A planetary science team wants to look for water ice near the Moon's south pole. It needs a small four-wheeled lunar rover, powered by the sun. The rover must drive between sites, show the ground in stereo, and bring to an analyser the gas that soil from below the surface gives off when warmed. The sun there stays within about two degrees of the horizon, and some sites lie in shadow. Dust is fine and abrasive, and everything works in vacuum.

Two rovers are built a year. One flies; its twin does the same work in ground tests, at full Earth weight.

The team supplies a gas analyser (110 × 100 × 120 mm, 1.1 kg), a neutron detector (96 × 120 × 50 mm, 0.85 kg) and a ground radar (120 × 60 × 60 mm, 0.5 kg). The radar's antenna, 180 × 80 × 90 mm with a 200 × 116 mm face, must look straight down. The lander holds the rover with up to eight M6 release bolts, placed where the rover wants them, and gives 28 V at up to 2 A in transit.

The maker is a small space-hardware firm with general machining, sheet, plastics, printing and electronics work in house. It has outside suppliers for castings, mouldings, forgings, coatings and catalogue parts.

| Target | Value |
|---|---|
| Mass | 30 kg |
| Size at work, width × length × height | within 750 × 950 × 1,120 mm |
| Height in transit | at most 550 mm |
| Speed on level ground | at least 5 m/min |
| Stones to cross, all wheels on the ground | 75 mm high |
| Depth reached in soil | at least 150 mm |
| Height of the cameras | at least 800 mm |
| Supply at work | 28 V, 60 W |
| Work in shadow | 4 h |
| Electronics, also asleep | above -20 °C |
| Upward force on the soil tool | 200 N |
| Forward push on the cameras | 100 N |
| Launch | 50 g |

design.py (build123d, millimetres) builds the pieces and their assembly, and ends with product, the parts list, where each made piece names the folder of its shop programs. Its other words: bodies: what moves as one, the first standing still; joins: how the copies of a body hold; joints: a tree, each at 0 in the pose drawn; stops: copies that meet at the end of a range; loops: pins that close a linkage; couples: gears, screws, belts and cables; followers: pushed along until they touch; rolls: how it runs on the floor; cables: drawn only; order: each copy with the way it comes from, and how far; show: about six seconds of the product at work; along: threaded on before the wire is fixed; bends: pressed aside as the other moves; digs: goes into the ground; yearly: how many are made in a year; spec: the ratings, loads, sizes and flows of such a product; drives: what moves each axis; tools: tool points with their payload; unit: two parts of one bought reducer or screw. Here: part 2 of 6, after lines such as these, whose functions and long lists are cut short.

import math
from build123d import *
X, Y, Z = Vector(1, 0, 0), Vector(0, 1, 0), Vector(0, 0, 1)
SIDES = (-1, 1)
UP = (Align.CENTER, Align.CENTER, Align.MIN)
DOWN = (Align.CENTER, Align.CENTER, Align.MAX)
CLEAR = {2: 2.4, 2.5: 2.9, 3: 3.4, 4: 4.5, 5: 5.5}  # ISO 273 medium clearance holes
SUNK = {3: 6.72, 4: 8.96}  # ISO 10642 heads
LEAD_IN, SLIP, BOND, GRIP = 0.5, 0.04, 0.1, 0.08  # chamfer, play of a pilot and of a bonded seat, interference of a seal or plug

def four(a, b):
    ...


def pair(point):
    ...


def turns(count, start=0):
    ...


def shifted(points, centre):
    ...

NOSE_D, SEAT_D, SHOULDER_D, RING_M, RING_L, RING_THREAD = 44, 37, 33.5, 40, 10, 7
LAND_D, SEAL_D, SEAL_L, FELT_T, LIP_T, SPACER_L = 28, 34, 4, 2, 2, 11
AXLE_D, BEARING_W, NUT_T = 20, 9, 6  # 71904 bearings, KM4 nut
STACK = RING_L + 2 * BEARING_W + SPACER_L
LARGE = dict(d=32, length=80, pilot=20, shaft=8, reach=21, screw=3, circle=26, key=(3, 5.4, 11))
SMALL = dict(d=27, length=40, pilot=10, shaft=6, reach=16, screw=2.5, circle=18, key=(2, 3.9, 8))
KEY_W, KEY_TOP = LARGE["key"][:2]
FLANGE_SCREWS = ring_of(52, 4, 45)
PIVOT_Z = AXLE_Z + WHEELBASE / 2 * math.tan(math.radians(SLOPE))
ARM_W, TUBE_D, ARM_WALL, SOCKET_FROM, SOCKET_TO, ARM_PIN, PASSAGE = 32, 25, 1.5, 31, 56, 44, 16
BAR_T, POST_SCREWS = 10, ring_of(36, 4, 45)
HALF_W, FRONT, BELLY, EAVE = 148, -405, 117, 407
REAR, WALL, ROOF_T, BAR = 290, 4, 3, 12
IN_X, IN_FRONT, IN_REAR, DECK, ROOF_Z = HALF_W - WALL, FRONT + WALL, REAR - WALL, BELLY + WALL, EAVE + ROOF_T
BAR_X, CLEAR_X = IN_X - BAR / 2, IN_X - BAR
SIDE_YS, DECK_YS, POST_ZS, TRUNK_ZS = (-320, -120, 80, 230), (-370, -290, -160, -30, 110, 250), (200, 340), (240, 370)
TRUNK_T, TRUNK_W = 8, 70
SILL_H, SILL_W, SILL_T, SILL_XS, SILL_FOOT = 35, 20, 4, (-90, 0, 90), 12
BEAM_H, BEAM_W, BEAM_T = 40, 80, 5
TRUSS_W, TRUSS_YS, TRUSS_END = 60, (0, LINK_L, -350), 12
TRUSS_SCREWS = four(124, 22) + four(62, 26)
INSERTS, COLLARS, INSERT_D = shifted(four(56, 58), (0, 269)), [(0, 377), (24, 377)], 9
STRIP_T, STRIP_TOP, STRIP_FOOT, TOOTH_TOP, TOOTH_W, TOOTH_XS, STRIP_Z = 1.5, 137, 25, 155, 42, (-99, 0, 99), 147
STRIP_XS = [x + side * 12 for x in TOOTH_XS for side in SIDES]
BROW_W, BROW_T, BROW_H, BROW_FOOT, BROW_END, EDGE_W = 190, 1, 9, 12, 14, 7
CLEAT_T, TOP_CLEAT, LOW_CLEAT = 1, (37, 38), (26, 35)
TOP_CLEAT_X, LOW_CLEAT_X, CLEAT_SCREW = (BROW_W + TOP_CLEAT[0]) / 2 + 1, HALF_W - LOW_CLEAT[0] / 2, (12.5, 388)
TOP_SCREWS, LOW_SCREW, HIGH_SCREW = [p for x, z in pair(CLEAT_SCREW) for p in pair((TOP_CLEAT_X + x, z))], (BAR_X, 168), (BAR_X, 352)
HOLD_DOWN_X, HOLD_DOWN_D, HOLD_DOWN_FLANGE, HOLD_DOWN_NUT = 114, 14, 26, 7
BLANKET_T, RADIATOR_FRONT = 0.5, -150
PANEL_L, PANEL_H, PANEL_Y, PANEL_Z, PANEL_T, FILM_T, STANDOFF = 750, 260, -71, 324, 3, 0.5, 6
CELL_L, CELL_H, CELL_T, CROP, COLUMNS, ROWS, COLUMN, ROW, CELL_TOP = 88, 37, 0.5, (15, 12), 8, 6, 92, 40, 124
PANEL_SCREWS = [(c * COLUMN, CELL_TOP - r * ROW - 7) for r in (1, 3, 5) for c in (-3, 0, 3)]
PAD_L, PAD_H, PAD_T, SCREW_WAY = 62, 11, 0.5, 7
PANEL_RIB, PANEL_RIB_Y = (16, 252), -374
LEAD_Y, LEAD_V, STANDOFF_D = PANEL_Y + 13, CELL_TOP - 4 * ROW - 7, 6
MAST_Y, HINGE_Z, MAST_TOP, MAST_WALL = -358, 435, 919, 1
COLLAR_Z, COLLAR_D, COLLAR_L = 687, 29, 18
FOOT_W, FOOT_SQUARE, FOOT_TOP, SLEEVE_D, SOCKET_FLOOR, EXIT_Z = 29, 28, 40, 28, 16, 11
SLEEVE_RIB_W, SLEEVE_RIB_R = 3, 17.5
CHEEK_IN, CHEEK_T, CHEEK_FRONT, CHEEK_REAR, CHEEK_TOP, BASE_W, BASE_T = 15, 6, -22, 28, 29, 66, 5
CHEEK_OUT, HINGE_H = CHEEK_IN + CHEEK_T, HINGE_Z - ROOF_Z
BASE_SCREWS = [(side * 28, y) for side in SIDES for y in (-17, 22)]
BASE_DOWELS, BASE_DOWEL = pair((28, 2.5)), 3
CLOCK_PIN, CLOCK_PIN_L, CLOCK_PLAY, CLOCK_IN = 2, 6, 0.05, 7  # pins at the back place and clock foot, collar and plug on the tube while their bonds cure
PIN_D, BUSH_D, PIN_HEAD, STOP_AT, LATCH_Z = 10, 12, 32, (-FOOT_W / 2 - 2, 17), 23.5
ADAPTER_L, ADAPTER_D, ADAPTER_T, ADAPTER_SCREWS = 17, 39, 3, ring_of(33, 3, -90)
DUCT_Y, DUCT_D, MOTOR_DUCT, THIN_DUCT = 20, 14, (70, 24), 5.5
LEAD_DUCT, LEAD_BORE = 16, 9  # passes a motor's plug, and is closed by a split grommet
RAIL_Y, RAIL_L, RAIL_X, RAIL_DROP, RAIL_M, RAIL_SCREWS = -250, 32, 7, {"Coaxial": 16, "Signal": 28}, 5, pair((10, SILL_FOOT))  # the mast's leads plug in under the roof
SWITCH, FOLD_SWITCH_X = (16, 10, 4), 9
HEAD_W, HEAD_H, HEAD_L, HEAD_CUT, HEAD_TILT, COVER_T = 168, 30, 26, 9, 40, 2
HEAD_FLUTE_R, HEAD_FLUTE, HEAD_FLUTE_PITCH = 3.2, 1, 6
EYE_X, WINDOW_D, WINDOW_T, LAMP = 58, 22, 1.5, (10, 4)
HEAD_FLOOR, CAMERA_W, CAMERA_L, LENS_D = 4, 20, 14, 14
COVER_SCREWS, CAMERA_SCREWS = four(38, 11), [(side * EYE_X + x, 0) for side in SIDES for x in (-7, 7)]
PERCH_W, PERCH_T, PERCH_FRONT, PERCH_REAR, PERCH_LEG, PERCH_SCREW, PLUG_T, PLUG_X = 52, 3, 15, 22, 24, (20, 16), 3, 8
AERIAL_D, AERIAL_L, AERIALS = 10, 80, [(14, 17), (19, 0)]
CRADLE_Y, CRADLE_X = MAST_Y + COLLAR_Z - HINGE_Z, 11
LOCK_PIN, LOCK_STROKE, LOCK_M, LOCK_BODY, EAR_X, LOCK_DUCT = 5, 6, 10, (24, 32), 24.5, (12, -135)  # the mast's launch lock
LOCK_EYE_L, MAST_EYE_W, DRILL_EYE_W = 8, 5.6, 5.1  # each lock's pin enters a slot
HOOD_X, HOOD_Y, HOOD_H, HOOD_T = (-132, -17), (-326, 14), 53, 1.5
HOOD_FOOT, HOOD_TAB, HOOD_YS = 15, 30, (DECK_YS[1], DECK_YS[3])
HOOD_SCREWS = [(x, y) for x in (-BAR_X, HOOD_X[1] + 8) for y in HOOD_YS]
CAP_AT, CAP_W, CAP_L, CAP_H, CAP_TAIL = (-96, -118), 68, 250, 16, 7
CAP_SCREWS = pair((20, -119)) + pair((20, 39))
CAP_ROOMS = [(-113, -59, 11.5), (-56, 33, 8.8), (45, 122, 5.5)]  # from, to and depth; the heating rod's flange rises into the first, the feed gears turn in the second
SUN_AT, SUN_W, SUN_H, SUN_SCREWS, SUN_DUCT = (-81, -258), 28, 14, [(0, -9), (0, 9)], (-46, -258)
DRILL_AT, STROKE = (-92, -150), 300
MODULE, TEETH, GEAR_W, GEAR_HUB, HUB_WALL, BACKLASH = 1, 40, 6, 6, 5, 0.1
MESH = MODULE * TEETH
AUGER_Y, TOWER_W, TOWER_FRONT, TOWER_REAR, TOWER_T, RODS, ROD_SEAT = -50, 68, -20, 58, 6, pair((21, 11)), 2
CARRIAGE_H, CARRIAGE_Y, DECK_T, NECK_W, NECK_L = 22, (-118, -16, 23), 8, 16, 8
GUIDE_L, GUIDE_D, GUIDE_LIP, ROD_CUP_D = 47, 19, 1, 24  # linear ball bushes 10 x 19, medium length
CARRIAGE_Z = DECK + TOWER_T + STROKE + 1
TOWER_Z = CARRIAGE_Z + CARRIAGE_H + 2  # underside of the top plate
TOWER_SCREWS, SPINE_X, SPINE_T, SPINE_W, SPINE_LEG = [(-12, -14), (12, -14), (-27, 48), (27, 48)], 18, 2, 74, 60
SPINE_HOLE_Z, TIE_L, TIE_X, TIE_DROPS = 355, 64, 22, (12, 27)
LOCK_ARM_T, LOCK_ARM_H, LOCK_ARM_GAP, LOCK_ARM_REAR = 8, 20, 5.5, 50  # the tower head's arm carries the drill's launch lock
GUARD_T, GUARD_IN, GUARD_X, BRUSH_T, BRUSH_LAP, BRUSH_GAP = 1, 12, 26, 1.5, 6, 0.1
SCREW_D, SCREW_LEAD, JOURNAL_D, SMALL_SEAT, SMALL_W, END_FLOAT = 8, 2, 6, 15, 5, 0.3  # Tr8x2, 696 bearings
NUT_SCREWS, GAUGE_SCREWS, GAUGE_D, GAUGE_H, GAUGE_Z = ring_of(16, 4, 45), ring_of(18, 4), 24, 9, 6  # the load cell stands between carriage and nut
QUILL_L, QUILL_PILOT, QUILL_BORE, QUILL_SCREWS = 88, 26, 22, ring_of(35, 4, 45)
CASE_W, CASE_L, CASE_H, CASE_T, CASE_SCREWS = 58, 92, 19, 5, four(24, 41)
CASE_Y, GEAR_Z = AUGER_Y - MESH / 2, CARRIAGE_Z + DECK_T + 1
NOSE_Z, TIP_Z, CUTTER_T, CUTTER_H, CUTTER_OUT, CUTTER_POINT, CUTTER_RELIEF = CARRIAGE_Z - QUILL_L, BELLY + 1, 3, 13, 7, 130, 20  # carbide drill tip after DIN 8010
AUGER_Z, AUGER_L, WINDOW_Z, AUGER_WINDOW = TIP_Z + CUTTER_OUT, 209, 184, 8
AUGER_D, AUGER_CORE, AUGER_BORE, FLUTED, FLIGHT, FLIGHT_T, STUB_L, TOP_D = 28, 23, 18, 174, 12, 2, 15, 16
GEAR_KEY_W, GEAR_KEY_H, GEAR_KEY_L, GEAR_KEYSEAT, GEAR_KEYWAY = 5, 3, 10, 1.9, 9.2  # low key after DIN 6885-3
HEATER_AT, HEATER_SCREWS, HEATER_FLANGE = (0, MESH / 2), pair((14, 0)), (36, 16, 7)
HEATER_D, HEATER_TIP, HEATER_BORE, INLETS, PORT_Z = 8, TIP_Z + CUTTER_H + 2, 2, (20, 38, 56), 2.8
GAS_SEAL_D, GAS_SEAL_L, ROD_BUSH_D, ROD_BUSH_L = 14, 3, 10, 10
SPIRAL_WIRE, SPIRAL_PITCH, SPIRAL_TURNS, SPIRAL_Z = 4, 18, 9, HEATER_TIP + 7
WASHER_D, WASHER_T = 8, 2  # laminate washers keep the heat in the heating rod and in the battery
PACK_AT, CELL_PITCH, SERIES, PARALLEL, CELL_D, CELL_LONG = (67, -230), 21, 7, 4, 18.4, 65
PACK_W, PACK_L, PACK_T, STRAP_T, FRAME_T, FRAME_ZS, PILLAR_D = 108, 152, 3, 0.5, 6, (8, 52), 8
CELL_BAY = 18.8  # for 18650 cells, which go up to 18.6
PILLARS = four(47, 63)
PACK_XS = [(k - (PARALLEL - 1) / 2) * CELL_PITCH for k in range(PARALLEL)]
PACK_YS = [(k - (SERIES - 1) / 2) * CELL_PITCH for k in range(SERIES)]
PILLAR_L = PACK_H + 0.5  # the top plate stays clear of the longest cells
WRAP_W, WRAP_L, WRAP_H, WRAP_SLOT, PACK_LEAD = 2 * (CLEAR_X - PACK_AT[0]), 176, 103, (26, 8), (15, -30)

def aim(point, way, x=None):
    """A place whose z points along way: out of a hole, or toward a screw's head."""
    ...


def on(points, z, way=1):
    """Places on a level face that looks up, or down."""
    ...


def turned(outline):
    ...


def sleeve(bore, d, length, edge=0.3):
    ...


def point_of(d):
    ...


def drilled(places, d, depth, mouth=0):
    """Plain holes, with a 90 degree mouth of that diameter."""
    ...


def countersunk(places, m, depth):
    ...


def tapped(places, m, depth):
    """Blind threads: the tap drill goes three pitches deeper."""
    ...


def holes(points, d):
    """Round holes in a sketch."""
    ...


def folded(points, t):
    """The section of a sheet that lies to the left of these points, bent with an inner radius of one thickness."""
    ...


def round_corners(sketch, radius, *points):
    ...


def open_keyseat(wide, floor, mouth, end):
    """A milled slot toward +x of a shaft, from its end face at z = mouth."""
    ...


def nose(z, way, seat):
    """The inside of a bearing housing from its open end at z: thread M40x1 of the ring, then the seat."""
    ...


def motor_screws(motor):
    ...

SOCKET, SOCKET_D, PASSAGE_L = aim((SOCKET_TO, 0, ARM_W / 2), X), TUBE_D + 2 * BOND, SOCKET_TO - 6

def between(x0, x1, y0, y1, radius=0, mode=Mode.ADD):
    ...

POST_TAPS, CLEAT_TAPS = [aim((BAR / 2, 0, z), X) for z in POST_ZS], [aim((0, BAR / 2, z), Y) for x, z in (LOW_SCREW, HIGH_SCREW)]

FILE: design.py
def make_corner_post():
    with BuildPart() as post:
        with Locations((0, 0, DECK + BAR)):
            Box(BAR, BAR, EAVE - DECK - 2 * BAR, align=UP)
        drilled(POST_TAPS, 3, BAR)
        drilled(CLEAT_TAPS, 2.5, BAR)
    return post.part


TRUNK_EYE, TRUNK_EYE_D, TRUNK_SCREWS = (0, 52), 36, [(0, z - PIVOT_Z) for z in TRUNK_ZS]


def make_pivot_post():
    """Carries a rocker's pivot between the longerons; drawn about the pivot."""
    low, high, waist = DECK + BAR - PIVOT_Z, EAVE - BAR - PIVOT_Z, 12
    with BuildPart() as post:
        with BuildSketch() as outline:
            Polygon((-TRUNK_W / 2, low), (TRUNK_W / 2, low), (TRUNK_W / 2, 30), (waist, high), (-waist, high), (-TRUNK_W / 2, 30), align=None)
            fillet(outline.vertices(), 3)
            holes([TRUNK_EYE], TRUNK_EYE_D)
            with Locations((0, sum(TRUNK_ZS) / 2 - PIVOT_Z)):
                SlotOverall(104, 18, rotation=90, mode=Mode.SUBTRACT)
            holes(FLANGE_SCREWS, 4)
            holes(TRUNK_SCREWS, 3)
            holes([(0, 0)], NOSE_D)
        extrude(amount=TRUNK_T)
    return post.part


def angle_bar(wide, high, t, length=2 * CLEAR_X):
    """An angle across the body, with its corner on the x axis and its legs along y and z."""
    with BuildPart() as bar:
        with BuildSketch(Plane.YZ):
            Polygon((0, 0), (wide, 0), (wide, t), (t, t), (t, high), (0, high), align=None)
        extrude(amount=length / 2, both=True)
    return bar.part


SILL_TAPS = {3: on([(x, SILL_FOOT) for x in SILL_XS], 0, -1), 2.5: [aim((x, 0, STRIP_Z - DECK), -Y) for x in STRIP_XS]}
BEAM_MAST = (0, MAST_Y - IN_FRONT)
BEAM_TAPS = {4: on(shifted(BASE_SCREWS, BEAM_MAST), 0, -1) + [aim((-x, 0, EAVE - z), -Y) for x, z in COLLARS], 2.5: [aim((x, 0, EAVE - z), -Y) for x, z in TOP_SCREWS]}
BEAM_DUCTS = {DUCT_D: on(shifted([(0, DUCT_Y)], BEAM_MAST), 0, -1), LEAD_DUCT: on(shifted([(-MOTOR_DUCT[0], MOTOR_DUCT[1])], BEAM_MAST), 0, -1)}


def make_sill():
    with BuildPart() as sill:
        add(angle_bar(SILL_W, SILL_H, SILL_T))
        for m, places in SILL_TAPS.items():
            drilled(places, m, SILL_T)
    return sill.part


def make_mast_beam():
    """Lies upside down under the roof's front edge."""
    with BuildPart() as beam:
        add(angle_bar(BEAM_W, BEAM_H, BEAM_T))
        for d, places in {**BEAM_TAPS, **BEAM_DUCTS}.items():
            drilled(places, d, BEAM_T)
    return beam.part


TRUSS_TAPS = [aim((x, y, BAR / 2), (x, 0, 0)) for x, y in four(CLEAR_X, TRUSS_END)]


def make_stiffener():
    """The front and the rear one carry the hold-downs to the longerons."""
    inner, outer, rail = 24, 98, TRUSS_W / 2 - 8
    with BuildPart() as truss:
        with BuildSketch() as outline:
            Rectangle(2 * CLEAR_X, TRUSS_W)
            for side in SIDES:
                Polygon((side * inner, -rail), (side * (outer - 10), -rail), (side * inner, rail - 6), align=None, mode=Mode.SUBTRACT)
                Polygon((side * outer, rail), (side * (inner + 10), rail), (side * outer, 6 - rail), align=None, mode=Mode.SUBTRACT)
            fillet(outline.vertices(), 4.5)
            holes(TRUSS_SCREWS, 3)
            holes(POST_SCREWS, 4)
            holes([(0, 0)], BUSH_D)
            holes(pair((HOLD_DOWN_X, 0)), HOLD_DOWN_D + BOND)
        extrude(amount=BAR)
        tapped(TRUSS_TAPS, 4, 10)
    return truss.part


def make_nose_strip():
    """Wraps the lower front edge; drawn about the corner of the body."""
    with BuildPart() as strip:
        with BuildSketch(Plane.YZ):
            add(folded([(STRIP_FOOT, 0), (0, 0), (0, TOOTH_TOP - BELLY)], STRIP_T))
        extrude(amount=HALF_W, both=True)
        with BuildSketch(Plane.XZ.offset(STRIP_T)):
            add(nose_strip_face())
        extrude(amount=-2 * STRIP_FOOT, mode=Mode.INTERSECT)
    return strip.part


def nose_strip_face():
    top, tooth = STRIP_TOP - BELLY, TOOTH_TOP - BELLY
    with BuildSketch() as face:
        between(-HALF_W, HALF_W, -STRIP_T, top)
        chamfer(face.vertices().group_by(Axis.Y)[-1], 7)
        with Locations(*[(x, top) for x in TOOTH_XS]):
            Trapezoid(TOOTH_W + 4, tooth - top, 84, align=(Align.CENTER, Align.MIN))
        fillet(face.vertices().filter_by_position(Axis.Y, top, tooth), 4)
        holes([(x, STRIP_Z - BELLY) for x in STRIP_XS], CLEAR[2.5])
    return face.sketch


def brow(wide, high):
    """A strip that is folded over the roof's front edge."""
    with BuildPart() as strip:
        with BuildSketch(Plane.YZ):
            add(folded([(0, BROW_T - high), (0, 0), (BROW_FOOT, 0)], BROW_T))
        extrude(amount=wide / 2, both=True)
    return strip.part


def make_brow_strip():
    return brow(BROW_W, BROW_H)


def make_brow_end():
    return brow(BROW_END, BROW_H)


def make_top_cleat():
    with BuildPart() as cleat:
        add(brow(*TOP_CLEAT))
        drilled([aim((x, -BROW_T, z - ROOF_Z), -Y) for x, z in pair(CLEAT_SCREW)], CLEAR[2.5], BROW_T)
    return cleat.part


def make_low_cleat():
    with BuildPart() as cleat:
        with BuildSketch():
            RectangleRounded(*LOW_CLEAT, 2)
            holes([(LOW_SCREW[0] - LOW_CLEAT_X, 0)], CLEAR[2.5])
        extrude(amount=CLEAT_T)
    return cleat.part


def make_edge_strip():
    """Covers the seam between the front wall and a side wall."""
    with BuildPart() as strip:
        with BuildSketch():
            RectangleRounded(EDGE_W, EAVE - BELLY, 1)
        extrude(amount=CLEAT_T)
    return strip.part


WALL_INSERT = [(5, 1), (16, 1, 0.3), (16, 0), (INSERT_D, 0), (INSERT_D, -WALL, LEAD_IN), (5, -WALL)]  # thread M5
COLLAR_T = 1.5
WALL_COLLAR = [(SUNK[4], COLLAR_T), (17, COLLAR_T, 0.3), (17, 0), (INSERT_D, 0), (INSERT_D, 0.2 - WALL, LEAD_IN), (CLEAR[4], 0.2 - WALL), (CLEAR[4], COLLAR_T - (SUNK[4] - CLEAR[4]) / 2)]
PANEL_STANDOFF = [(3, STANDOFF), (8, STANDOFF, 0.3), (8, 1.5), (12, 1.5, 0.3), (12, 0), (STANDOFF_D, 0), (STANDOFF_D, 0.5 - WALL, 0.3), (3, 0.5 - WALL)]  # thread M3
HOLD_DOWN_TOP, HOLD_DOWN_CUP, HOLD_DOWN_TAP = WALL + BAR + HOLD_DOWN_NUT + 2, 16, 16
HOLD_DOWN = [(0, -6), (HOLD_DOWN_FLANGE, -6, 1), (HOLD_DOWN_FLANGE, 0), (HOLD_DOWN_D, 0), (HOLD_DOWN_D, HOLD_DOWN_TOP, 1), (0, HOLD_DOWN_TOP)]


def make_wall_insert():
    return turned(WALL_INSERT)


def make_wall_collar():
    return turned(WALL_COLLAR)


def make_panel_standoff():
    return turned(PANEL_STANDOFF)


def make_hold_down():
    """A 90 degree cup for the lander's M6 release bolt; a nut M14x1.5 clamps floor and stiffener on its flange."""
    with BuildPart() as cup:
        add(turned(HOLD_DOWN))
        mouth = on([(0, 0)], HOLD_DOWN[0][1], -1)
        drilled(mouth, 6, HOLD_DOWN_CUP / 2, HOLD_DOWN_CUP)
        tapped(mouth, 6, HOLD_DOWN_TAP)
    return cup.part


GEAR_HATCH = (DRILL_AT[0] - 24, DRILL_AT[0] + 24, DRILL_AT[1] + AUGER_Y - 24, DRILL_AT[1] + MESH + 24)
HOOD_HOLES = shifted(CAP_SCREWS, CAP_AT) + shifted(SUN_SCREWS, SUN_AT)
RELIEF, SEAM, GEAR_HATCH_R = 1.5, 0.4, 10


def make_hood():
    (x0, x1), (y0, y1), t, bend = HOOD_X, HOOD_Y, HOOD_T, 2 * HOOD_T
    skirt = HOOD_H - bend - RELIEF
    with BuildPart() as hood:
        with BuildSketch(Plane.XZ.offset(bend - y1)):
            add(folded([(x0 + t, bend + RELIEF), (x0 + t, HOOD_H - t), (x1 - t, HOOD_H - t), (x1 - t, bend + RELIEF)], t))
        extrude(amount=y1 - y0 - 2 * bend)
        with BuildSketch(Plane.YZ.offset(x0 + bend)):
            add(folded([(y0 + t, SEAM), (y0 + t, HOOD_H - t), (y1 - t, HOOD_H - t), (y1 - t, SEAM)], t))
        extrude(amount=x1 - x0 - 2 * bend)
        with BuildSketch(Plane.XY.offset(SEAM)):  # the walls close the corners below the bends
            for x in (x0, x1 - t):
                between(x, x + t, y0 + t + SEAM, y1 - t - SEAM)
        extrude(amount=skirt - SEAM)
        with BuildSketch(Plane.XY.offset(SEAM)):
            for y in (y0, y1 - t):
                between(x0, x1, y, y + t)
        extrude(amount=skirt - SEAM)
        for y in HOOD_YS:  # feet
            with Locations(((x0 + x1) / 2, y, 0)):
                Box(x1 - x0, HOOD_TAB + 2 * RELIEF, bend + RELIEF, align=UP, mode=Mode.SUBTRACT)
            with BuildSketch(Plane.XZ.offset(-y)):
                add(folded([(x0 - HOOD_FOOT, 0), (x0 + t, 0), (x0 + t, skirt)], t))
                add(folded([(x1 - t, skirt), (x1 - t, 0), (x1 + HOOD_FOOT, 0)], t))
            extrude(amount=HOOD_TAB / 2, both=True)
        with BuildSketch(Plane.XY.offset(HOOD_H)):
            between(*GEAR_HATCH, radius=GEAR_HATCH_R)
        extrude(amount=-t, mode=Mode.SUBTRACT)
        drilled(on(HOOD_HOLES, HOOD_H) + on(HOOD_SCREWS, t), CLEAR[3], t)
        drilled(on([SUN_DUCT], HOOD_H), THIN_DUCT, t)
    return hood.part


def make_hood_cap():
    with BuildPart() as cap:
        with BuildSketch():
            RectangleRounded(CAP_W, CAP_L, 2)
        extrude(amount=CAP_H)
        split(bisect_by=Plane((0, -CAP_L / 2, CAP_H), z_dir=(0, CAP_H - CAP_TAIL, CAP_L)), keep=Keep.BOTTOM)
        for front, rear, depth in CAP_ROOMS:
            with BuildSketch():
                between(2.5 - CAP_W / 2, CAP_W / 2 - 2.5, front, rear, 7)
            extrude(amount=depth, mode=Mode.SUBTRACT)
        tapped(on(CAP_SCREWS, 0, -1), 3, 6)
    return cap.part


# ---------------------------------------------------------------- solar panels

FEED_THROUGH = [(0, LEAD_V + v) for v in (-5, 5)]  # the strings' two leads


def make_solar_panel():
    with BuildPart() as panel:
        with BuildSketch():
            RectangleRounded(PANEL_L, PANEL_H, 6)
            holes(FEED_THROUGH, CLEAR[2])
        extrude(amount=PANEL_T)
        countersunk(on(PANEL_SCREWS, PANEL_T), 3, PANEL_T)
    return panel.part


def make_panel_film():
    with BuildPart() as film:
        with BuildSketch():
            RectangleRounded(PANEL_L, PANEL_H, 6)
            holes(PANEL_SCREWS, SCREW_WAY)
            holes(FEED_THROUGH, CLEAR[2])
        extrude(amount=FILM_T)
    return film.part


def make_solar_cell():
    half = CELL_L / 2
    with BuildPart() as cell:
        with BuildSketch():
            Polygon((-half, -CELL_H), (half, -CELL_H), (half, -CROP[1]), (half - CROP[0], 0), (CROP[0] - half, 0), (-half, -CROP[1]), align=None)
        extrude(amount=CELL_T)
    return cell.part


def make_panel_rib():
    with BuildPart() as rib:  # stiffens the panel's overhang from behind
        with BuildSketch():
            RectangleRounded(*PANEL_RIB, 1)
        extrude(amount=PANEL_T)
    return rib.part


def make_cell_tab():
    with BuildPart() as tab:  # guards two cells' corners beside a fixing screw
        with BuildSketch():
            Rectangle(PAD_L, PAD_H)
            holes([(0, 0)], SCREW_WAY)
        extrude(amount=PAD_T)
    return tab.part


# ---------------------------------------------------------------- mast

def make_mast_bracket():
    floor = BASE_T - HINGE_H
    with BuildPart() as bracket:
        with BuildSketch(Plane.YZ) as cheek:
            with BuildLine():
                Polyline((-4, CHEEK_TOP), (CHEEK_FRONT, CHEEK_TOP), (CHEEK_FRONT, -HINGE_H), (CHEEK_REAR, -HINGE_H), (CHEEK_REAR, CHEEK_TOP - CHEEK_REAR - 4))
                RadiusArc((CHEEK_REAR, CHEEK_TOP - CHEEK_REAR - 4), (-4, CHEEK_TOP), -CHEEK_REAR - 4)
            make_face()
            round_corners(cheek, 6, (CHEEK_FRONT, CHEEK_TOP))
        extrude(amount=CHEEK_OUT, both=True)
        with Locations((0, 0, floor)):
            Box(2 * CHEEK_IN, 100, 100, align=UP, mode=Mode.SUBTRACT)
        with BuildSketch(Plane.XY.offset(-HINGE_H)):
            between(-BASE_W / 2, BASE_W / 2, CHEEK_FRONT, CHEEK_REAR)
        extrude(amount=BASE_T)
        with BuildSketch(Plane.XY.offset(-HINGE_H)):  # the harness loops through this notch
            with Locations((0, CHEEK_REAR)):
                SlotOverall(2 * CHEEK_REAR - 8, DUCT_D, rotation=90)
        extrude(amount=BASE_T, mode=Mode.SUBTRACT)
        drilled(on(BASE_SCREWS, floor), CLEAR[4], BASE_T)
        drilled(on(BASE_DOWELS, floor), BASE_DOWEL, BASE_T)
        drilled([aim((side * CHEEK_OUT, 0, 0), X * side) for side in SIDES], BUSH_D, CHEEK_T, BUSH_D + 2 * LEAD_IN)
        drilled([aim((CHEEK_OUT, *STOP_AT), X)], 4, 2 * CHEEK_OUT)
        drilled([aim((CHEEK_OUT, 0, LATCH_Z), X)], 5, CHEEK_T)
        drilled([aim((CHEEK_OUT, y, z), X) for y, z in ADAPTER_SCREWS], 2.5, CHEEK_T)
    return bracket.part


DIMPLE, DIMPLE_BACK, WELL_D, WELL_FLOOR, EXIT_D = 3, 0.4, 18, 6.5, 8.5
DIMPLE_AT = aim((FOOT_W / 2, DIMPLE_BACK, LATCH_Z), X)  # the ball bears on its front flank, and presses the mast on the stop pin
FOLD_MAGNETS, MAGNET_SINK = [aim((FOLD_SWITCH_X, 0, -FOOT_W / 2), -Z), aim((-FOLD_SWITCH_X, FOOT_W / 2, 0), Y)], 2.2  # upright and stowed
FOOT_CLOCK = aim((0, FOOT_W / 2, SOCKET_FLOOR + CLOCK_IN), Y)


def make_mast_foot():
    half = FOOT_W / 2
    with BuildPart() as foot:
        with BuildSketch(Plane.YZ):
            Circle(half)
            between(-half, half, 0, FOOT_SQUARE)
        extrude(amount=half, both=True)
        with BuildSketch(Plane.XY.offset(FOOT_SQUARE)) as ribbed:
            Circle(SLEEVE_D / 2)
            with Locations(*turns(2, 45), *turns(2, -45)):
                Rectangle(SLEEVE_RIB_R, SLEEVE_RIB_W, align=(Align.MIN, Align.CENTER))
            fillet([v for v in ribbed.vertices() if math.hypot(v.X, v.Y) < SLEEVE_RIB_R and v.X * v.Y], 2.2)
        extrude(amount=FOOT_TOP - FOOT_SQUARE)
        drilled(on([(0, 0)], FOOT_TOP), SOCKET_D, FOOT_TOP - SOCKET_FLOOR, SOCKET_D + 0.6)
        drilled(on([(0, 0)], SOCKET_FLOOR), WELL_D, SOCKET_FLOOR - WELL_FLOOR)  # the harness leaves at the back
        drilled([aim((0, half, EXIT_Z), Y)], EXIT_D, half)
        drilled([aim((half, 0, 0), X)], PIN_D, FOOT_W, PIN_D + 2 * LEAD_IN)
        drilled([aim((0, half, 0), Y)], 4, FOOT_W)
        with Locations(DIMPLE_AT * Rot(X=180)):
            Cone(DIMPLE / 2, 0, DIMPLE / 2, align=UP, mode=Mode.SUBTRACT)
        drilled(FOLD_MAGNETS, 4 + BOND, MAGNET_SINK)
        drilled([FOOT_CLOCK], CLOCK_PIN, CLOCK_PIN_L)
    return foot.part


PIN_NECK, COUPLING_D = CHEEK_OUT + 1.1, 16
HINGE_PIN = [(0, -PIN_NECK), (PIN_D - SLIP, -PIN_NECK, LEAD_IN), (PIN_D - SLIP, PIN_NECK), (COUPLING_D, PIN_NECK, 0.3), (COUPLING_D, PIN_HEAD, LEAD_IN),
             (SMALL["shaft"] + SLIP, PIN_HEAD, LEAD_IN), (SMALL["shaft"] + SLIP, CHEEK_OUT - 1), (0, CHEEK_OUT - 1 - point_of(SMALL["shaft"]))]


def make_hinge_pin():
    with BuildPart() as pin:
        add(turned(HINGE_PIN))
        tapped(on([(0, 0)], -PIN_NECK, -1), 5, 10)
        drilled([aim((PIN_D / 2, 0, 0), X)], 4, PIN_D)
        extrude(open_keyseat(SMALL["key"][0], 0, PIN_HEAD, PIN_HEAD - SMALL["key"][2]), COUPLING_D / 2, mode=Mode.SUBTRACT)  # for the motor's key
    return pin.part


PIN_CAP_T = 4
PIN_CAP = sleeve(CLEAR[5], 18, PIN_CAP_T, LEAD_IN)
MOTOR_ADAPTER = [(23, 0, LEAD_IN), (ADAPTER_D, 0, 0.3), (ADAPTER_D, ADAPTER_T, 0.3), (SMALL["d"] - 1, ADAPTER_T), (SMALL["d"] - 1, ADAPTER_L, 0.3),
                 (SMALL["pilot"] + SLIP, ADAPTER_L, LEAD_IN), (SMALL["pilot"] + SLIP, ADAPTER_L - ADAPTER_T), (23, ADAPTER_L - ADAPTER_T)]


def make_pin_cap():
    return turned(PIN_CAP)


def make_motor_adapter():
    with BuildPart() as adapter:
        add(turned(MOTOR_ADAPTER))
        drilled(on(ADAPTER_SCREWS, ADAPTER_T), CLEAR[2.5], ADAPTER_T)
        drilled(on(motor_screws(SMALL), ADAPTER_L), CLEAR[2.5], ADAPTER_T)
    return adapter.part


MAST_L, COAX_DROP = MAST_TOP - HINGE_Z - SOCKET_FLOOR, 19
COAX_WAY = Vector(*AERIALS[0]).normalized()
COAX_HOLE = aim(COAX_WAY * TUBE_D / 2 + Z * (MAST_L - COAX_DROP), COAX_WAY)
COLLAR_UP = COLLAR_Z - HINGE_Z - SOCKET_FLOOR
LOCK_WAY, TUBE_CLOCKS = aim((TUBE_D / 2, 0, COLLAR_UP), X), [aim((0, TUBE_D / 2, z), Y) for z in (CLOCK_IN, COLLAR_UP, MAST_L - CLOCK_IN)]


def make_mast_tube():
    with BuildPart() as tube:
        Cylinder(TUBE_D / 2, MAST_L, align=UP)
        Cylinder(TUBE_D / 2 - MAST_WALL, MAST_L, align=UP, mode=Mode.SUBTRACT)
        drilled([COAX_HOLE], THIN_DUCT, 2 * MAST_WALL)  # for the upper antenna's lead
        drilled([LOCK_WAY], LOCK_EYE_L + 1, 3 * MAST_WALL)  # clears the lock's pin
        drilled(TUBE_CLOCKS, CLOCK_PIN + CLOCK_PLAY, 2 * MAST_WALL)
    return tube.part


MAST_COLLAR = sleeve(TUBE_D + 2 * BOND, COLLAR_D, COLLAR_L, LEAD_IN)
LOCK_EYE, COLLAR_CLOCK = aim((COLLAR_D / 2, 0, COLLAR_L / 2), X, Z), aim((0, COLLAR_D / 2, COLLAR_L / 2), Y)
PLUG_D, PLUG_BORE = TUBE_D - 2 * MAST_WALL - 2 * BOND, 9
MAST_PLUG = [(PLUG_BORE, PLUG_T, LEAD_IN), (TUBE_D, PLUG_T, 0.3), (TUBE_D, 0), (PLUG_D, 0), (PLUG_D, -15, LEAD_IN), (PLUG_BORE, -15, LEAD_IN)]
PLUG_CLOCK = aim((0, PLUG_D / 2, -CLOCK_IN), Y)


def make_mast_collar():
    with BuildPart() as collar:
        add(turned(MAST_COLLAR))
        with BuildSketch(Plane(LOCK_EYE)):  # the lock's pin has 1.5 of play each way along the mast and 0.3 across it
            SlotOverall(LOCK_EYE_L, MAST_EYE_W)
        extrude(amount=-COLLAR_D / 2, mode=Mode.SUBTRACT)
        drilled([COLLAR_CLOCK], CLOCK_PIN, CLOCK_PIN_L)
    return collar.part


def make_mast_plug():
    with BuildPart() as plug:
        add(turned(MAST_PLUG))
        tapped(on(pair((PLUG_X, 0)), PLUG_T), 3, 8)
        drilled([PLUG_CLOCK], CLOCK_PIN, PLUG_D / 2)
    return plug.part


TILT_C, TILT_S = math.cos(math.radians(HEAD_TILT)), math.sin(math.radians(HEAD_TILT))
PERCH_SLOPE = aim((0, -PERCH_FRONT, 0), (0, -TILT_S, TILT_C), X)  # the face on which the head sits
PERCH_SCREWS = [PERCH_SLOPE * aim((side * PERCH_SCREW[0], -PERCH_SCREW[1], -PERCH_T), -Z) for side in SIDES]


def make_head_bracket():
    """Drawn about the mast, from its top face."""
    with BuildPart() as bracket:
        with BuildSketch(Plane.YZ):
            add(folded([(PERCH_REAR, 0), (-PERCH_FRONT, 0), (-PERCH_FRONT - PERCH_LEG * TILT_C, -PERCH_LEG * TILT_S)], PERCH_T))
        extrude(amount=PERCH_W / 2, both=True)
        drilled(on([(0, 0)], 0), PLUG_BORE, PERCH_T)
        drilled(on(pair((PLUG_X, 0)), 0) + PERCH_SCREWS, CLEAR[3], PERCH_T)
        drilled(on(AERIALS, 0), CLEAR[5], PERCH_T)
    return bracket.part


def head_outline():
    """Each end has two flutes in its upper chamfer and one in its face."""
    out, corner = HEAD_FLUTE_R - HEAD_FLUTE, Pos((HEAD_W - HEAD_CUT) / 2, (HEAD_H - HEAD_CUT) / 2) * Rot(Z=45)
    flutes = [(HEAD_W / 2 + out, 0)] + [tuple((corner * Pos(out, side * HEAD_FLUTE_PITCH / 2)).position)[:2] for side in SIDES]
    with BuildSketch() as outline:
        Rectangle(HEAD_W, HEAD_H)
        chamfer(outline.vertices(), HEAD_CUT)
        holes([point for flute in flutes for point in pair(flute)], 2 * HEAD_FLUTE_R)
    return outline.sketch


LENS_HOLE, HEAD_TAPS = LENS_D + 0.2, [aim((side * PERCH_SCREW[0], -HEAD_H / 2, HEAD_L + COVER_T - PERCH_SCREW[1]), -Y) for side in SIDES]


def make_camera_head():
    """Looks along -z."""
    eyes = pair((EYE_X, 0))
    with BuildPart() as head:
        extrude(head_outline(), HEAD_L)
        chamfer(head.edges().group_by(Axis.Z)[0], 1)
        with BuildSketch(Plane.XY.offset(HEAD_FLOOR)):
            Rectangle(2 * EYE_X, 14)
            with Locations(*eyes):
                RectangleRounded(CAMERA_W + 5, CAMERA_W + 4, 4.5)
        extrude(amount=HEAD_L, mode=Mode.SUBTRACT)
        drilled(on(eyes, 0, -1), WINDOW_D, WINDOW_T)
        drilled(on(eyes, 0, -1), LENS_HOLE, HEAD_FLOOR)
        with BuildSketch():
            SlotOverall(*LAMP)
        extrude(amount=HEAD_FLOOR, mode=Mode.SUBTRACT)
        tapped(on(COVER_SCREWS, HEAD_L), 2.5, 7)
        drilled(HEAD_TAPS, 3, HEAD_H / 2)
    return head.part


def make_head_cover():
    with BuildPart() as cover:
        with BuildSketch():
            add(head_outline())
            holes(COVER_SCREWS, CLEAR[2.5])
            holes(CAMERA_SCREWS, CLEAR[2])
            holes([(0, 0)], 8)
        extrude(amount=COVER_T)
    return cover.part


CRADLE_W, CRADLE_T, CRADLE_H, EAR_H, EAR_LEAN = 32, 18, 18, 35, 1.5
CRADLE_TAPS, EAR_TAP = [aim((side * CRADLE_X, 0, CRADLE_T / 2), -Y) for side in SIDES], aim((EAR_X, HINGE_H, CRADLE_T / 2), X)


def make_mast_cradle():
    """Takes the collar of the stowed mast; its ear leads the collar in and carries the pin puller."""
    with BuildPart() as cradle:
        with BuildSketch():
            Polygon((-CRADLE_W / 2, 0), (EAR_X, 0), (EAR_X, EAR_H), (COLLAR_D / 2 + EAR_LEAN, EAR_H), (COLLAR_D / 2, HINGE_H), (0, CRADLE_H), (-CRADLE_W / 2, CRADLE_H), align=None)
            holes([(0, HINGE_H)], COLLAR_D)
        extrude(amount=CRADLE_T)
        tapped(CRADLE_TAPS, 3, 7)
        drilled([EAR_TAP], LOCK_M, EAR_X - CRADLE_X)
    return cradle.part


RAIL_SEATS = {kind: [aim((side * RAIL_X, 0, drop), -Y) for side in SIDES] for kind, drop in RAIL_DROP.items()}


def make_plug_rail():
    """Hangs upside down under the roof, with the sockets of the mast's leads."""
    with BuildPart() as rail:
        add(angle_bar(SILL_W, SILL_H, SILL_T, RAIL_L))
        drilled(on(RAIL_SCREWS, 0, -1), 3, SILL_T)
        for seats in RAIL_SEATS.values():
            drilled(seats, RAIL_M, SILL_T)
    return rail.part


# ---------------------------------------------------------------- drill

SPINE_TAPS = [aim((side * SPINE_X, TOWER_REAR, TOWER_T / 2), Y) for side in SIDES]
GUARD_TAPS = [aim((side * GUARD_X, TOWER_FRONT, TOWER_T / 2), -Y) for side in SIDES]


def tower_plate():
    """The end plates: the seat of the lead screw's bearing opens upward."""
    with BuildPart() as plate:
        with BuildSketch():
            between(-TOWER_W / 2, TOWER_W / 2, TOWER_FRONT, TOWER_REAR, 4)
        extrude(amount=TOWER_T)
        drilled(on([(0, 0)], TOWER_T), SMALL_SEAT + SLIP, SMALL_W, SMALL_SEAT + 0.6)
        drilled(on([(0, 0)], TOWER_T), SMALL_SEAT - 2, TOWER_T)
        tapped(SPINE_TAPS, 3, 8)
        tapped(GUARD_TAPS, 3, 6)
    return plate.part


# At the end of the stroke the ball bushes dip into two cups, on whose floors the rods stand. The cups are drawn from the underside of the foot's plate.
CUP_FLOOR = CARRIAGE_Z - STROKE + CARRIAGE_H - GUIDE_LIP - GUIDE_L - 1 - DECK
CUP_END, CUP_WELL, CUP_CUT = CUP_FLOOR - TOWER_T, GUIDE_D + 0.6, 2

def make_tower_foot():
    """The cups are one piece with the plate, since the rods push and pull on them with the launch lock's load."""
    with BuildPart() as foot:
        add(tower_plate())
        with Locations(*RODS):
            Cylinder(ROD_CUP_D / 2, -CUP_END, align=DOWN)
        chamfer(foot.edges().group_by(Axis.Z)[0], CUP_CUT)
        drilled(on(RODS, TOWER_T), CUP_WELL, TOWER_T - CUP_FLOOR, CUP_WELL + 0.6)
        drilled(on(RODS, CUP_FLOOR), PIN_D + SLIP, ROD_SEAT, PIN_D + 0.6)
        countersunk(on(RODS, CUP_END, -1), 4, TOWER_T)
        drilled(on(TOWER_SCREWS, TOWER_T), 3, TOWER_T)
    return foot.part


MOTOR_SINK, SINK_D = 2.7, 5.2
# The lock's arm runs forward outside spine and guard, and steps in to the gear case beside the spindle, where the carriage's centre of mass lies.
LOCK_X, LOCK_Z, LOCK_ARM_X = CASE_W / 2 + 2 + LOCK_ARM_T, TOWER_Z + TOWER_T - LOCK_ARM_H / 2, TOWER_W / 2 + LOCK_ARM_GAP
LOCK_TAP = aim((-LOCK_X, AUGER_Y, LOCK_ARM_H / 2), -X)


def make_tower_head():
    """Lies upside down on the rods."""
    screws = on(shifted(motor_screws(SMALL), (0, MESH)), 0, -1)
    heel, step, toe = TOWER_FRONT - LOCK_ARM_GAP, AUGER_Y + LOCK_BODY[0] / 2 + 3, AUGER_Y - LOCK_M + 1
    with BuildPart() as head:
        add(tower_plate())
        with BuildSketch() as arm:
            between(-LOCK_ARM_X - LOCK_ARM_T, -LOCK_ARM_X, step, LOCK_ARM_REAR)
            between(-LOCK_ARM_X, LOCK_ARM_T - LOCK_X, step, heel)
            between(-LOCK_X, LOCK_ARM_T - LOCK_X, toe, step)
            fillet(arm.vertices(), 2.7)
        extrude(amount=LOCK_ARM_H)
        with BuildSketch() as web:  # passes through a notch in the spine
            between(-LOCK_ARM_X - 3, -TOWER_W / 2, 0, LOCK_ARM_REAR)
            between(-TOWER_W / 2, 1 - TOWER_W / 2, 0, LOCK_ARM_REAR + 3)
            round_corners(web, 2.7, (-TOWER_W / 2, LOCK_ARM_REAR))
            holes([((-LOCK_ARM_X - TOWER_W / 2) / 2, 0)], LOCK_ARM_GAP)
        extrude(amount=TOWER_T)
        drilled([LOCK_TAP], LOCK_M, LOCK_ARM_T)
        drilled(on(RODS, TOWER_T), PIN_D + SLIP, ROD_SEAT, PIN_D + 0.6)
        countersunk(on(RODS, 0, -1), 4, TOWER_T)
        drilled(on([(0, MESH)], TOWER_T), SMALL["pilot"] + SLIP, TOWER_T, SMALL["pilot"] + 0.6)
        drilled(screws, CLEAR[2.5], TOWER_T)
        drilled(screws, SINK_D, MOTOR_SINK)
    return head.part


ROD_L = TOWER_Z - DECK - CUP_FLOOR + 2 * ROD_SEAT
GUIDE_ROD = [(0, 0), (PIN_D, 0, LEAD_IN), (PIN_D, ROD_L, LEAD_IN), (0, ROD_L)]  # ground shafting, h6


def make_guide_rod():
    with BuildPart() as rod:
        add(turned(GUIDE_ROD))
        tapped(on([(0, 0)], ROD_L) + on([(0, 0)], 0, -1), 4, 10)
    return rod.part


SPINE_L = TOWER_Z + TOWER_T - DECK + 1
SPINE_SCREWS = [(side * SPINE_X, z) for side in SIDES for z in (DECK + TOWER_T / 2, TOWER_Z + TOWER_T / 2)]
SPINE_NOTCH = (TOWER_REAR - LOCK_ARM_REAR - 2, TOWER_Z - DECK - 0.5)  # its rear edge from the spine's back, and its floor
TIE_SCREWS = [(side * TIE_X, EAVE - drop) for side in SIDES for drop in TIE_DROPS]


def make_tower_spine():
    """A channel that braces the tower and shields the lead screw; drawn from the floor."""
    half = SPINE_W / 2 - SPINE_T
    with BuildPart() as spine:
        with BuildSketch():
            add(folded([(-half, -SPINE_LEG), (-half, 0), (half, 0), (half, -SPINE_LEG)], SPINE_T))
        extrude(amount=SPINE_L)
        drilled([aim((x, SPINE_T, z - DECK), Y) for x, z in SPINE_SCREWS + TIE_SCREWS], CLEAR[3], SPINE_T)
        drilled([aim((0, SPINE_T, SPINE_HOLE_Z - DECK), Y)], LEAD_DUCT, SPINE_T)
        with Locations((half, -SPINE_NOTCH[0], SPINE_NOTCH[1])):
            Box(SPINE_T, SPINE_LEG, 2 * TOWER_T, align=(Align.MIN, Align.MAX, Align.MIN), mode=Mode.SUBTRACT)
    return spine.part


TIE_TAPS = on([(x, SILL_FOOT) for x in (-TIE_X, 0, TIE_X)], 0, -1) + [aim((x, 0, EAVE - z), -Y) for x, z in TIE_SCREWS]


def make_tower_tie():
    """Ties the spine to the roof, under which it lies upside down."""
    with BuildPart() as tie:
        add(angle_bar(SILL_W, SILL_H, SILL_T, TIE_L))
        drilled(TIE_TAPS, 3, SILL_T)
    return tie.part


GUARD_L, GUARD_SIDE, GUARD_END = TOWER_Z + TOWER_T - DECK, SPINE_W / 2 - SPINE_T, TOWER_REAR - SPINE_LEG - 0.5
GUARD_SCREWS = [aim((GUARD_X, TOWER_FRONT - GUARD_T, end * (GUARD_L - TOWER_T) / 2), -Y) for end in SIDES]


def make_screw_guard():
    """Two of these close the spine's channel toward the auger; the carriage's neck runs between their brushes."""
    with BuildPart() as guard:
        with BuildSketch():
            add(folded([(GUARD_SIDE, GUARD_END), (GUARD_SIDE, TOWER_FRONT), (GUARD_IN, TOWER_FRONT)], GUARD_T))
        extrude(amount=GUARD_L / 2, both=True)
        drilled(GUARD_SCREWS, CLEAR[3], GUARD_T)
    return guard.part


NUT_ROOM, NUT_BORE, GAUGE_WAY, MAGNET_SEAT = GAUGE_D + 0.5, 11, 8, aim((TOWER_W / 2, 8, 4), X)


def make_carriage():
    front, step, rear = CARRIAGE_Y
    with BuildPart() as carriage:
        with BuildSketch():
            between(-TOWER_W / 2, TOWER_W / 2, front, rear, 4)
            with Locations(*pair((TOWER_W / 2, step - NECK_L / 2))):
                SlotOverall(TOWER_W - NECK_W, NECK_L, mode=Mode.SUBTRACT)
            with Locations((0, rear)):
                SlotOverall(2 * GAUGE_WAY, GAUGE_WAY, rotation=90, mode=Mode.SUBTRACT)
        extrude(amount=CARRIAGE_H)
        with Locations((0, step, DECK_T)):
            Box(TOWER_W, step - front, CARRIAGE_H, align=(Align.CENTER, Align.MAX, Align.MIN), mode=Mode.SUBTRACT)
        drilled(on(RODS, 0, -1), GUIDE_D + BOND, CARRIAGE_H - GUIDE_LIP, GUIDE_D + 0.7)  # the bushes are bonded while they stand on their rods, so the two run in line
        drilled(on(RODS, CARRIAGE_H), GUIDE_D - 3, GUIDE_LIP)
        drilled(on([(0, 0)], CARRIAGE_H), NUT_ROOM, CARRIAGE_H - GAUGE_Z)
        drilled(on([(0, 0)], CARRIAGE_H), NUT_BORE, CARRIAGE_H)
        with Locations((0, rear, DECK_T)):
            Box(GAUGE_WAY, rear, CARRIAGE_H, align=UP, mode=Mode.SUBTRACT)  # for the load cell's lead
        countersunk(on(GAUGE_SCREWS, 0, -1), 3, GAUGE_Z)
        drilled(on([(0, AUGER_Y)], 0, -1), QUILL_PILOT, DECK_T, QUILL_PILOT + 2 * LEAD_IN)
        drilled(on([(0, AUGER_Y - MESH)], 0, -1), LARGE["pilot"] + SLIP, DECK_T)
        countersunk(on(shifted(QUILL_SCREWS, (0, AUGER_Y)), DECK_T), 3, DECK_T)
        drilled(on(shifted(motor_screws(LARGE), (0, AUGER_Y - MESH)), DECK_T), CLEAR[3], DECK_T)
        drilled(on(shifted(CASE_SCREWS, (0, CASE_Y)), DECK_T), 3, DECK_T)
        drilled([MAGNET_SEAT], 4 + BOND, 2)  # magnet for the end switches
    return carriage.part


CASE_EYE, CASE_EYE_DEPTH, GEAR_ROOM = aim((CASE_W / 2, HEATER_AT[1], LOCK_Z - CARRIAGE_Z - DECK_T), X, Y), LOCK_STROKE - 0.5, MESH + 4


def make_gear_case():
    """Carries the heating rod's head, and has the slot that the launch lock's pin enters."""
    with BuildPart() as case:
        with BuildSketch():
            RectangleRounded(CASE_W, CASE_L, 5)
            holes(CASE_SCREWS, CLEAR[3])
            holes([HEATER_AT], HEATER_D + 2)
            holes(shifted(HEATER_SCREWS, HEATER_AT), 3)
        extrude(amount=CASE_H)
        with BuildSketch():
            SlotCenterToCenter(MESH, GEAR_ROOM, rotation=90)
        extrude(amount=CASE_H - CASE_T, mode=Mode.SUBTRACT)
        with BuildSketch(Plane(CASE_EYE)):  # the feed lines it up with the pin, whose play is less than the lead screw's end float
            SlotOverall(LOCK_EYE_L, DRILL_EYE_W)
        extrude(amount=-CASE_EYE_DEPTH, mode=Mode.SUBTRACT)
    return case.part


def make_thermal_washer():
    with BuildPart() as washer:
        with BuildSketch():
            Circle(WASHER_D / 2)
            holes([(0, 0)], CLEAR[3])
        extrude(amount=WASHER_T)
    return washer.part


QUILL = [*nose(-QUILL_L, 1, STACK), (SHOULDER_D, STACK + 11 - QUILL_L), (QUILL_BORE, STACK + 11 - QUILL_L), (QUILL_BORE, 3, 0.3), (QUILL_PILOT - SLIP, 3, LEAD_IN),
         (QUILL_PILOT - SLIP, 0), (NOSE_D, 0, LEAD_IN), (NOSE_D, -QUILL_L, LEAD_IN)]


def make_quill():
    with BuildPart() as quill:
        add(turned(QUILL))
        tapped(on(QUILL_SCREWS, 0), 3, 10)
    return quill.part


# The spindle is drawn from the quill's nose. Its lower end holds the heating rod's guide bush, and the seal that keeps soil and gas out.
SPINDLE_LOW, GEAR_SEAT, SPINDLE_NUT = AUGER_Z + AUGER_L - NOSE_Z, GEAR_Z - NOSE_Z, STACK + NUT_T + 2
SPINDLE_END, SPINDLE_TOP, SPINDLE_BORE, GEAR_KEY_Z = SPINDLE_LOW - STUB_L, GEAR_SEAT + GEAR_HUB + GEAR_W, HEATER_D + 1, GEAR_SEAT + (GEAR_HUB + GEAR_W) / 2
ROD_BUSH_Z = SPINDLE_END + GAS_SEAL_L
SPINDLE = [(GAS_SEAL_D, SPINDLE_END, LEAD_IN), (AXLE_D, SPINDLE_END, 0.7), (AXLE_D, SPINDLE_LOW), (LAND_D, SPINDLE_LOW, 1), (LAND_D, RING_L), (AXLE_D, RING_L),
           (AXLE_D, SPINDLE_NUT, 0.7), (18, SPINDLE_NUT), (18, GEAR_SEAT), (TOP_D - SLIP, GEAR_SEAT), (TOP_D - SLIP, SPINDLE_TOP, LEAD_IN), (SPINDLE_BORE, SPINDLE_TOP, 1),
           (SPINDLE_BORE, ROD_BUSH_Z + ROD_BUSH_L), (ROD_BUSH_D, ROD_BUSH_Z + ROD_BUSH_L), (ROD_BUSH_D, ROD_BUSH_Z, 0.3), (GAS_SEAL_D, ROD_BUSH_Z)]
KEY_BED = aim((0, TOP_D / 2 - GEAR_KEYSEAT, GEAR_KEY_Z), Y, Z)


def gear_key():
    with BuildPart() as key:
        with BuildSketch():
            SlotOverall(GEAR_KEY_L, GEAR_KEY_W)
        extrude(amount=GEAR_KEY_H)
    return key.part


def make_spindle():
    with BuildPart() as spindle:  # threads M20x1
        add(turned(SPINDLE))
        with Locations(KEY_BED):
            add(gear_key(), mode=Mode.SUBTRACT)
    return spindle.part


AUGER = [(AUGER_BORE, 0), (AUGER_BORE + 1, 0), (AUGER_CORE, 4), (AUGER_CORE, 6), (AUGER_D, 6), (AUGER_D, FLUTED), (AUGER_CORE, FLUTED), (AUGER_CORE, FLUTED + 2 * FLIGHT),
         (AUGER_D, FLUTED + 2 * FLIGHT), (AUGER_D, AUGER_L, LEAD_IN), (AXLE_D + 0.2, AUGER_L, LEAD_IN), (AXLE_D + 0.2, AUGER_L - 3), (AXLE_D, AUGER_L - 3),
         (AXLE_D, AUGER_L - STUB_L - 1), (AXLE_D - 1.1, AUGER_L - STUB_L - 1), (AXLE_D - 1.1, AUGER_L - STUB_L - 4), (AUGER_BORE, AUGER_L - STUB_L - 4)]
CUTTER_SEAT, AUGER_WINDOWS = CUTTER_H - CUTTER_OUT, [aim((side * AUGER_CORE / 2, 0, WINDOW_Z), X * side) for side in SIDES]


def make_auger():
    """A hollow shell with one right-hand flight, a slot for the cutter across its mouth, and two windows through which the soil inside overflows."""
    with BuildPart() as groove:
        with BuildLine():
            path = Helix(FLIGHT, FLIGHT, AUGER_CORE / 2)
        with BuildSketch(Plane.XZ):
            between(AUGER_CORE / 2 + 0.02, AUGER_D / 2 + 1, 0, FLIGHT - FLIGHT_T)
        sweep(path=path, is_frenet=True)
    with BuildPart() as auger:
        add(turned(AUGER))
        for k in range(FLUTED // FLIGHT + 2):
            with Locations((0, 0, FLIGHT * (k - 1) + 1)):
                add(groove.part, mode=Mode.SUBTRACT)
        Box(2 * AUGER_D, CUTTER_T + BOND, CUTTER_SEAT, align=UP, mode=Mode.SUBTRACT)
        drilled(AUGER_WINDOWS, AUGER_WINDOW, AUGER_CORE / 2)
    return auger.part


SPIRAL_R = (HEATER_D + SPIRAL_WIRE + BOND) / 2


def make_core_spiral():
    """Stands still on the heating rod, and is left-handed: the auger drags the soil round it, up and out of the windows when it drills, down and out of the mouth when it is reversed."""
    with BuildPart() as spiral:
        with BuildLine():
            path = Helix(SPIRAL_PITCH, SPIRAL_TURNS * SPIRAL_PITCH, SPIRAL_R, lefthand=True)
        with BuildSketch(Plane.XZ):
            with Locations((SPIRAL_R, 0)):
                Circle(SPIRAL_WIRE / 2)
        sweep(path=path, is_frenet=True)
    return spiral.part


def gear_blank(bore):
    top = GEAR_HUB + GEAR_W
    return [(bore, 0, 0.3), (bore + 2 * HUB_WALL, 0, 0.3), (bore + 2 * HUB_WALL, GEAR_HUB), (MESH + 2 * MODULE, GEAR_HUB), (MESH + 2 * MODULE, top), (bore, top, 0.3)]


def spur_gear(bore):
    """20 degree involute teeth on a hub with an M3 set screw."""
    pitch, pressure = MESH / 2, math.radians(20)
    base, tip, root = pitch * math.cos(pressure), pitch + MODULE, pitch - 1.25 * MODULE

    def flank(r, tooth, side):
        roll = math.acos(min(base / r, 1))
        half = (math.pi * MODULE / 2 - BACKLASH) / MESH + math.tan(pressure) - pressure - math.tan(roll) + roll
        angle = 2 * math.pi * tooth / TEETH + side * half
        return r * math.cos(angle), r * math.sin(angle)

    with BuildPart() as gear:
        with BuildSketch():
            with BuildLine():
                for k in range(TEETH):
                    ThreePointArc(*[flank(r, k, -1) for r in (root, pitch, tip)])
                    RadiusArc(flank(tip, k, -1), flank(tip, k, 1), -tip)
                    ThreePointArc(*[flank(r, k, 1) for r in (tip, pitch, root)])
                    RadiusArc(flank(root, k, 1), flank(root, k + 1, -1), -root)
            make_face()
        extrude(amount=GEAR_HUB + GEAR_W)
        add(turned([(d + (d > MESH), *rest) for d, *rest in gear_blank(bore)]), mode=Mode.INTERSECT)
        drilled([aim((bore / 2 + HUB_WALL, 0, GEAR_HUB / 2), X)], 3, bore / 2 + HUB_WALL)
    return gear.part


def make_feed_pinion():
    return spur_gear(SMALL["shaft"] + SLIP)


def make_screw_gear():
    return spur_gear(JOURNAL_D + SLIP)


def keyed_gear(bore, wide, top):
    """The key drives it; the set screw only keeps it on the shaft."""
    with BuildPart() as gear:
        add(spur_gear(bore))
        Box(top, wide, GEAR_HUB + GEAR_W, align=(Align.MIN, Align.CENTER, Align.MIN), rotation=(0, 0, 90), mode=Mode.SUBTRACT)
    return gear.part


def make_drill_pinion():
    return keyed_gear(LARGE["shaft"] + SLIP, KEY_W, KEY_TOP)


def make_spindle_gear():
    return keyed_gear(TOP_D, GEAR_KEY_W, GEAR_KEYWAY)


# ---------------------------------------------------------------- battery and electronics

def make_pack_plate():
    with BuildPart() as plate:
        with BuildSketch():
            RectangleRounded(PACK_W, PACK_L, 6)
            holes(PILLARS, CLEAR[3])
        extrude(amount=PACK_T)
    return plate.part


def make_cell_frame():
    with BuildPart() as frame:
        with BuildSketch():
            RectangleRounded(PACK_W, PACK_L, 6)
            holes(PILLARS, PILLAR_D + 2 * BOND)
            holes([(x, y) for x in PACK_XS for y in PACK_YS], CELL_BAY)
        extrude(amount=FRAME_T)
    return frame.part


PACK_PILLAR = [(0, 0), (PILLAR_D, 0, 0.3), (PILLAR_D, PILLAR_L, 0.3), (0, PILLAR_L)]


def make_pack_pillar():
    with BuildPart() as pillar:
        add(turned(PACK_PILLAR))
        tapped(on([(0, 0)], PILLAR_L) + on([(0, 0)], 0, -1), 3, 10)
    return pillar.part


STRAP_W, STRAP_TAB = PACK_XS[-1] - PACK_XS[0] + 12, 24


def make_link_strap():
    with BuildPart() as strap:
        with BuildSketch():
            RectangleRounded(STRAP_W, CELL_PITCH + 12, 3)
            with Locations(*[(x + CELL_PITCH / 2, 0) for x in PACK_XS[:-1]]):
                SlotOverall(CELL_PITCH, 5, rotation=90, mode=Mode.SUBTRACT)
        extrude(amount=STRAP_T)
    return strap.part


def make_end_strap():
    with BuildPart() as strap:
        with BuildSketch() as outline:
            Rectangle(STRAP_W, 12)
            between(-6, 6, 0, STRAP_TAB)
            fillet(outline.vertices(), 2)
        extrude(amount=STRAP_T)
    return strap.part


def make_pack_blanket():
    """A hood that stands on the floor round the battery, and is bonded to the longeron beside it; its slot passes the battery's plug."""
    t, high = BLANKET_T, WRAP_H - BLANKET_T
    x, y = WRAP_W / 2 - t, WRAP_L / 2 - t
    with BuildPart() as blanket:
        with BuildSketch(Plane.XZ):
            add(folded([(-x, 0), (-x, high), (x, high), (x, 0)], t))
        extrude(amount=y - 2 * t, both=True)
        with BuildSketch(Plane.YZ):
            add(folded([(-y, 0), (-y, high), (y, high), (y, 0)], t))
        extrude(amount=x - 2 * t, both=True)
        with BuildSketch(Plane.XY.offset(high)):
            with Locations(PACK_LEAD):
                SlotOverall(*WRAP_SLOT)
        extrude(amount=t, mode=Mode.SUBTRACT)
    return blanket.part
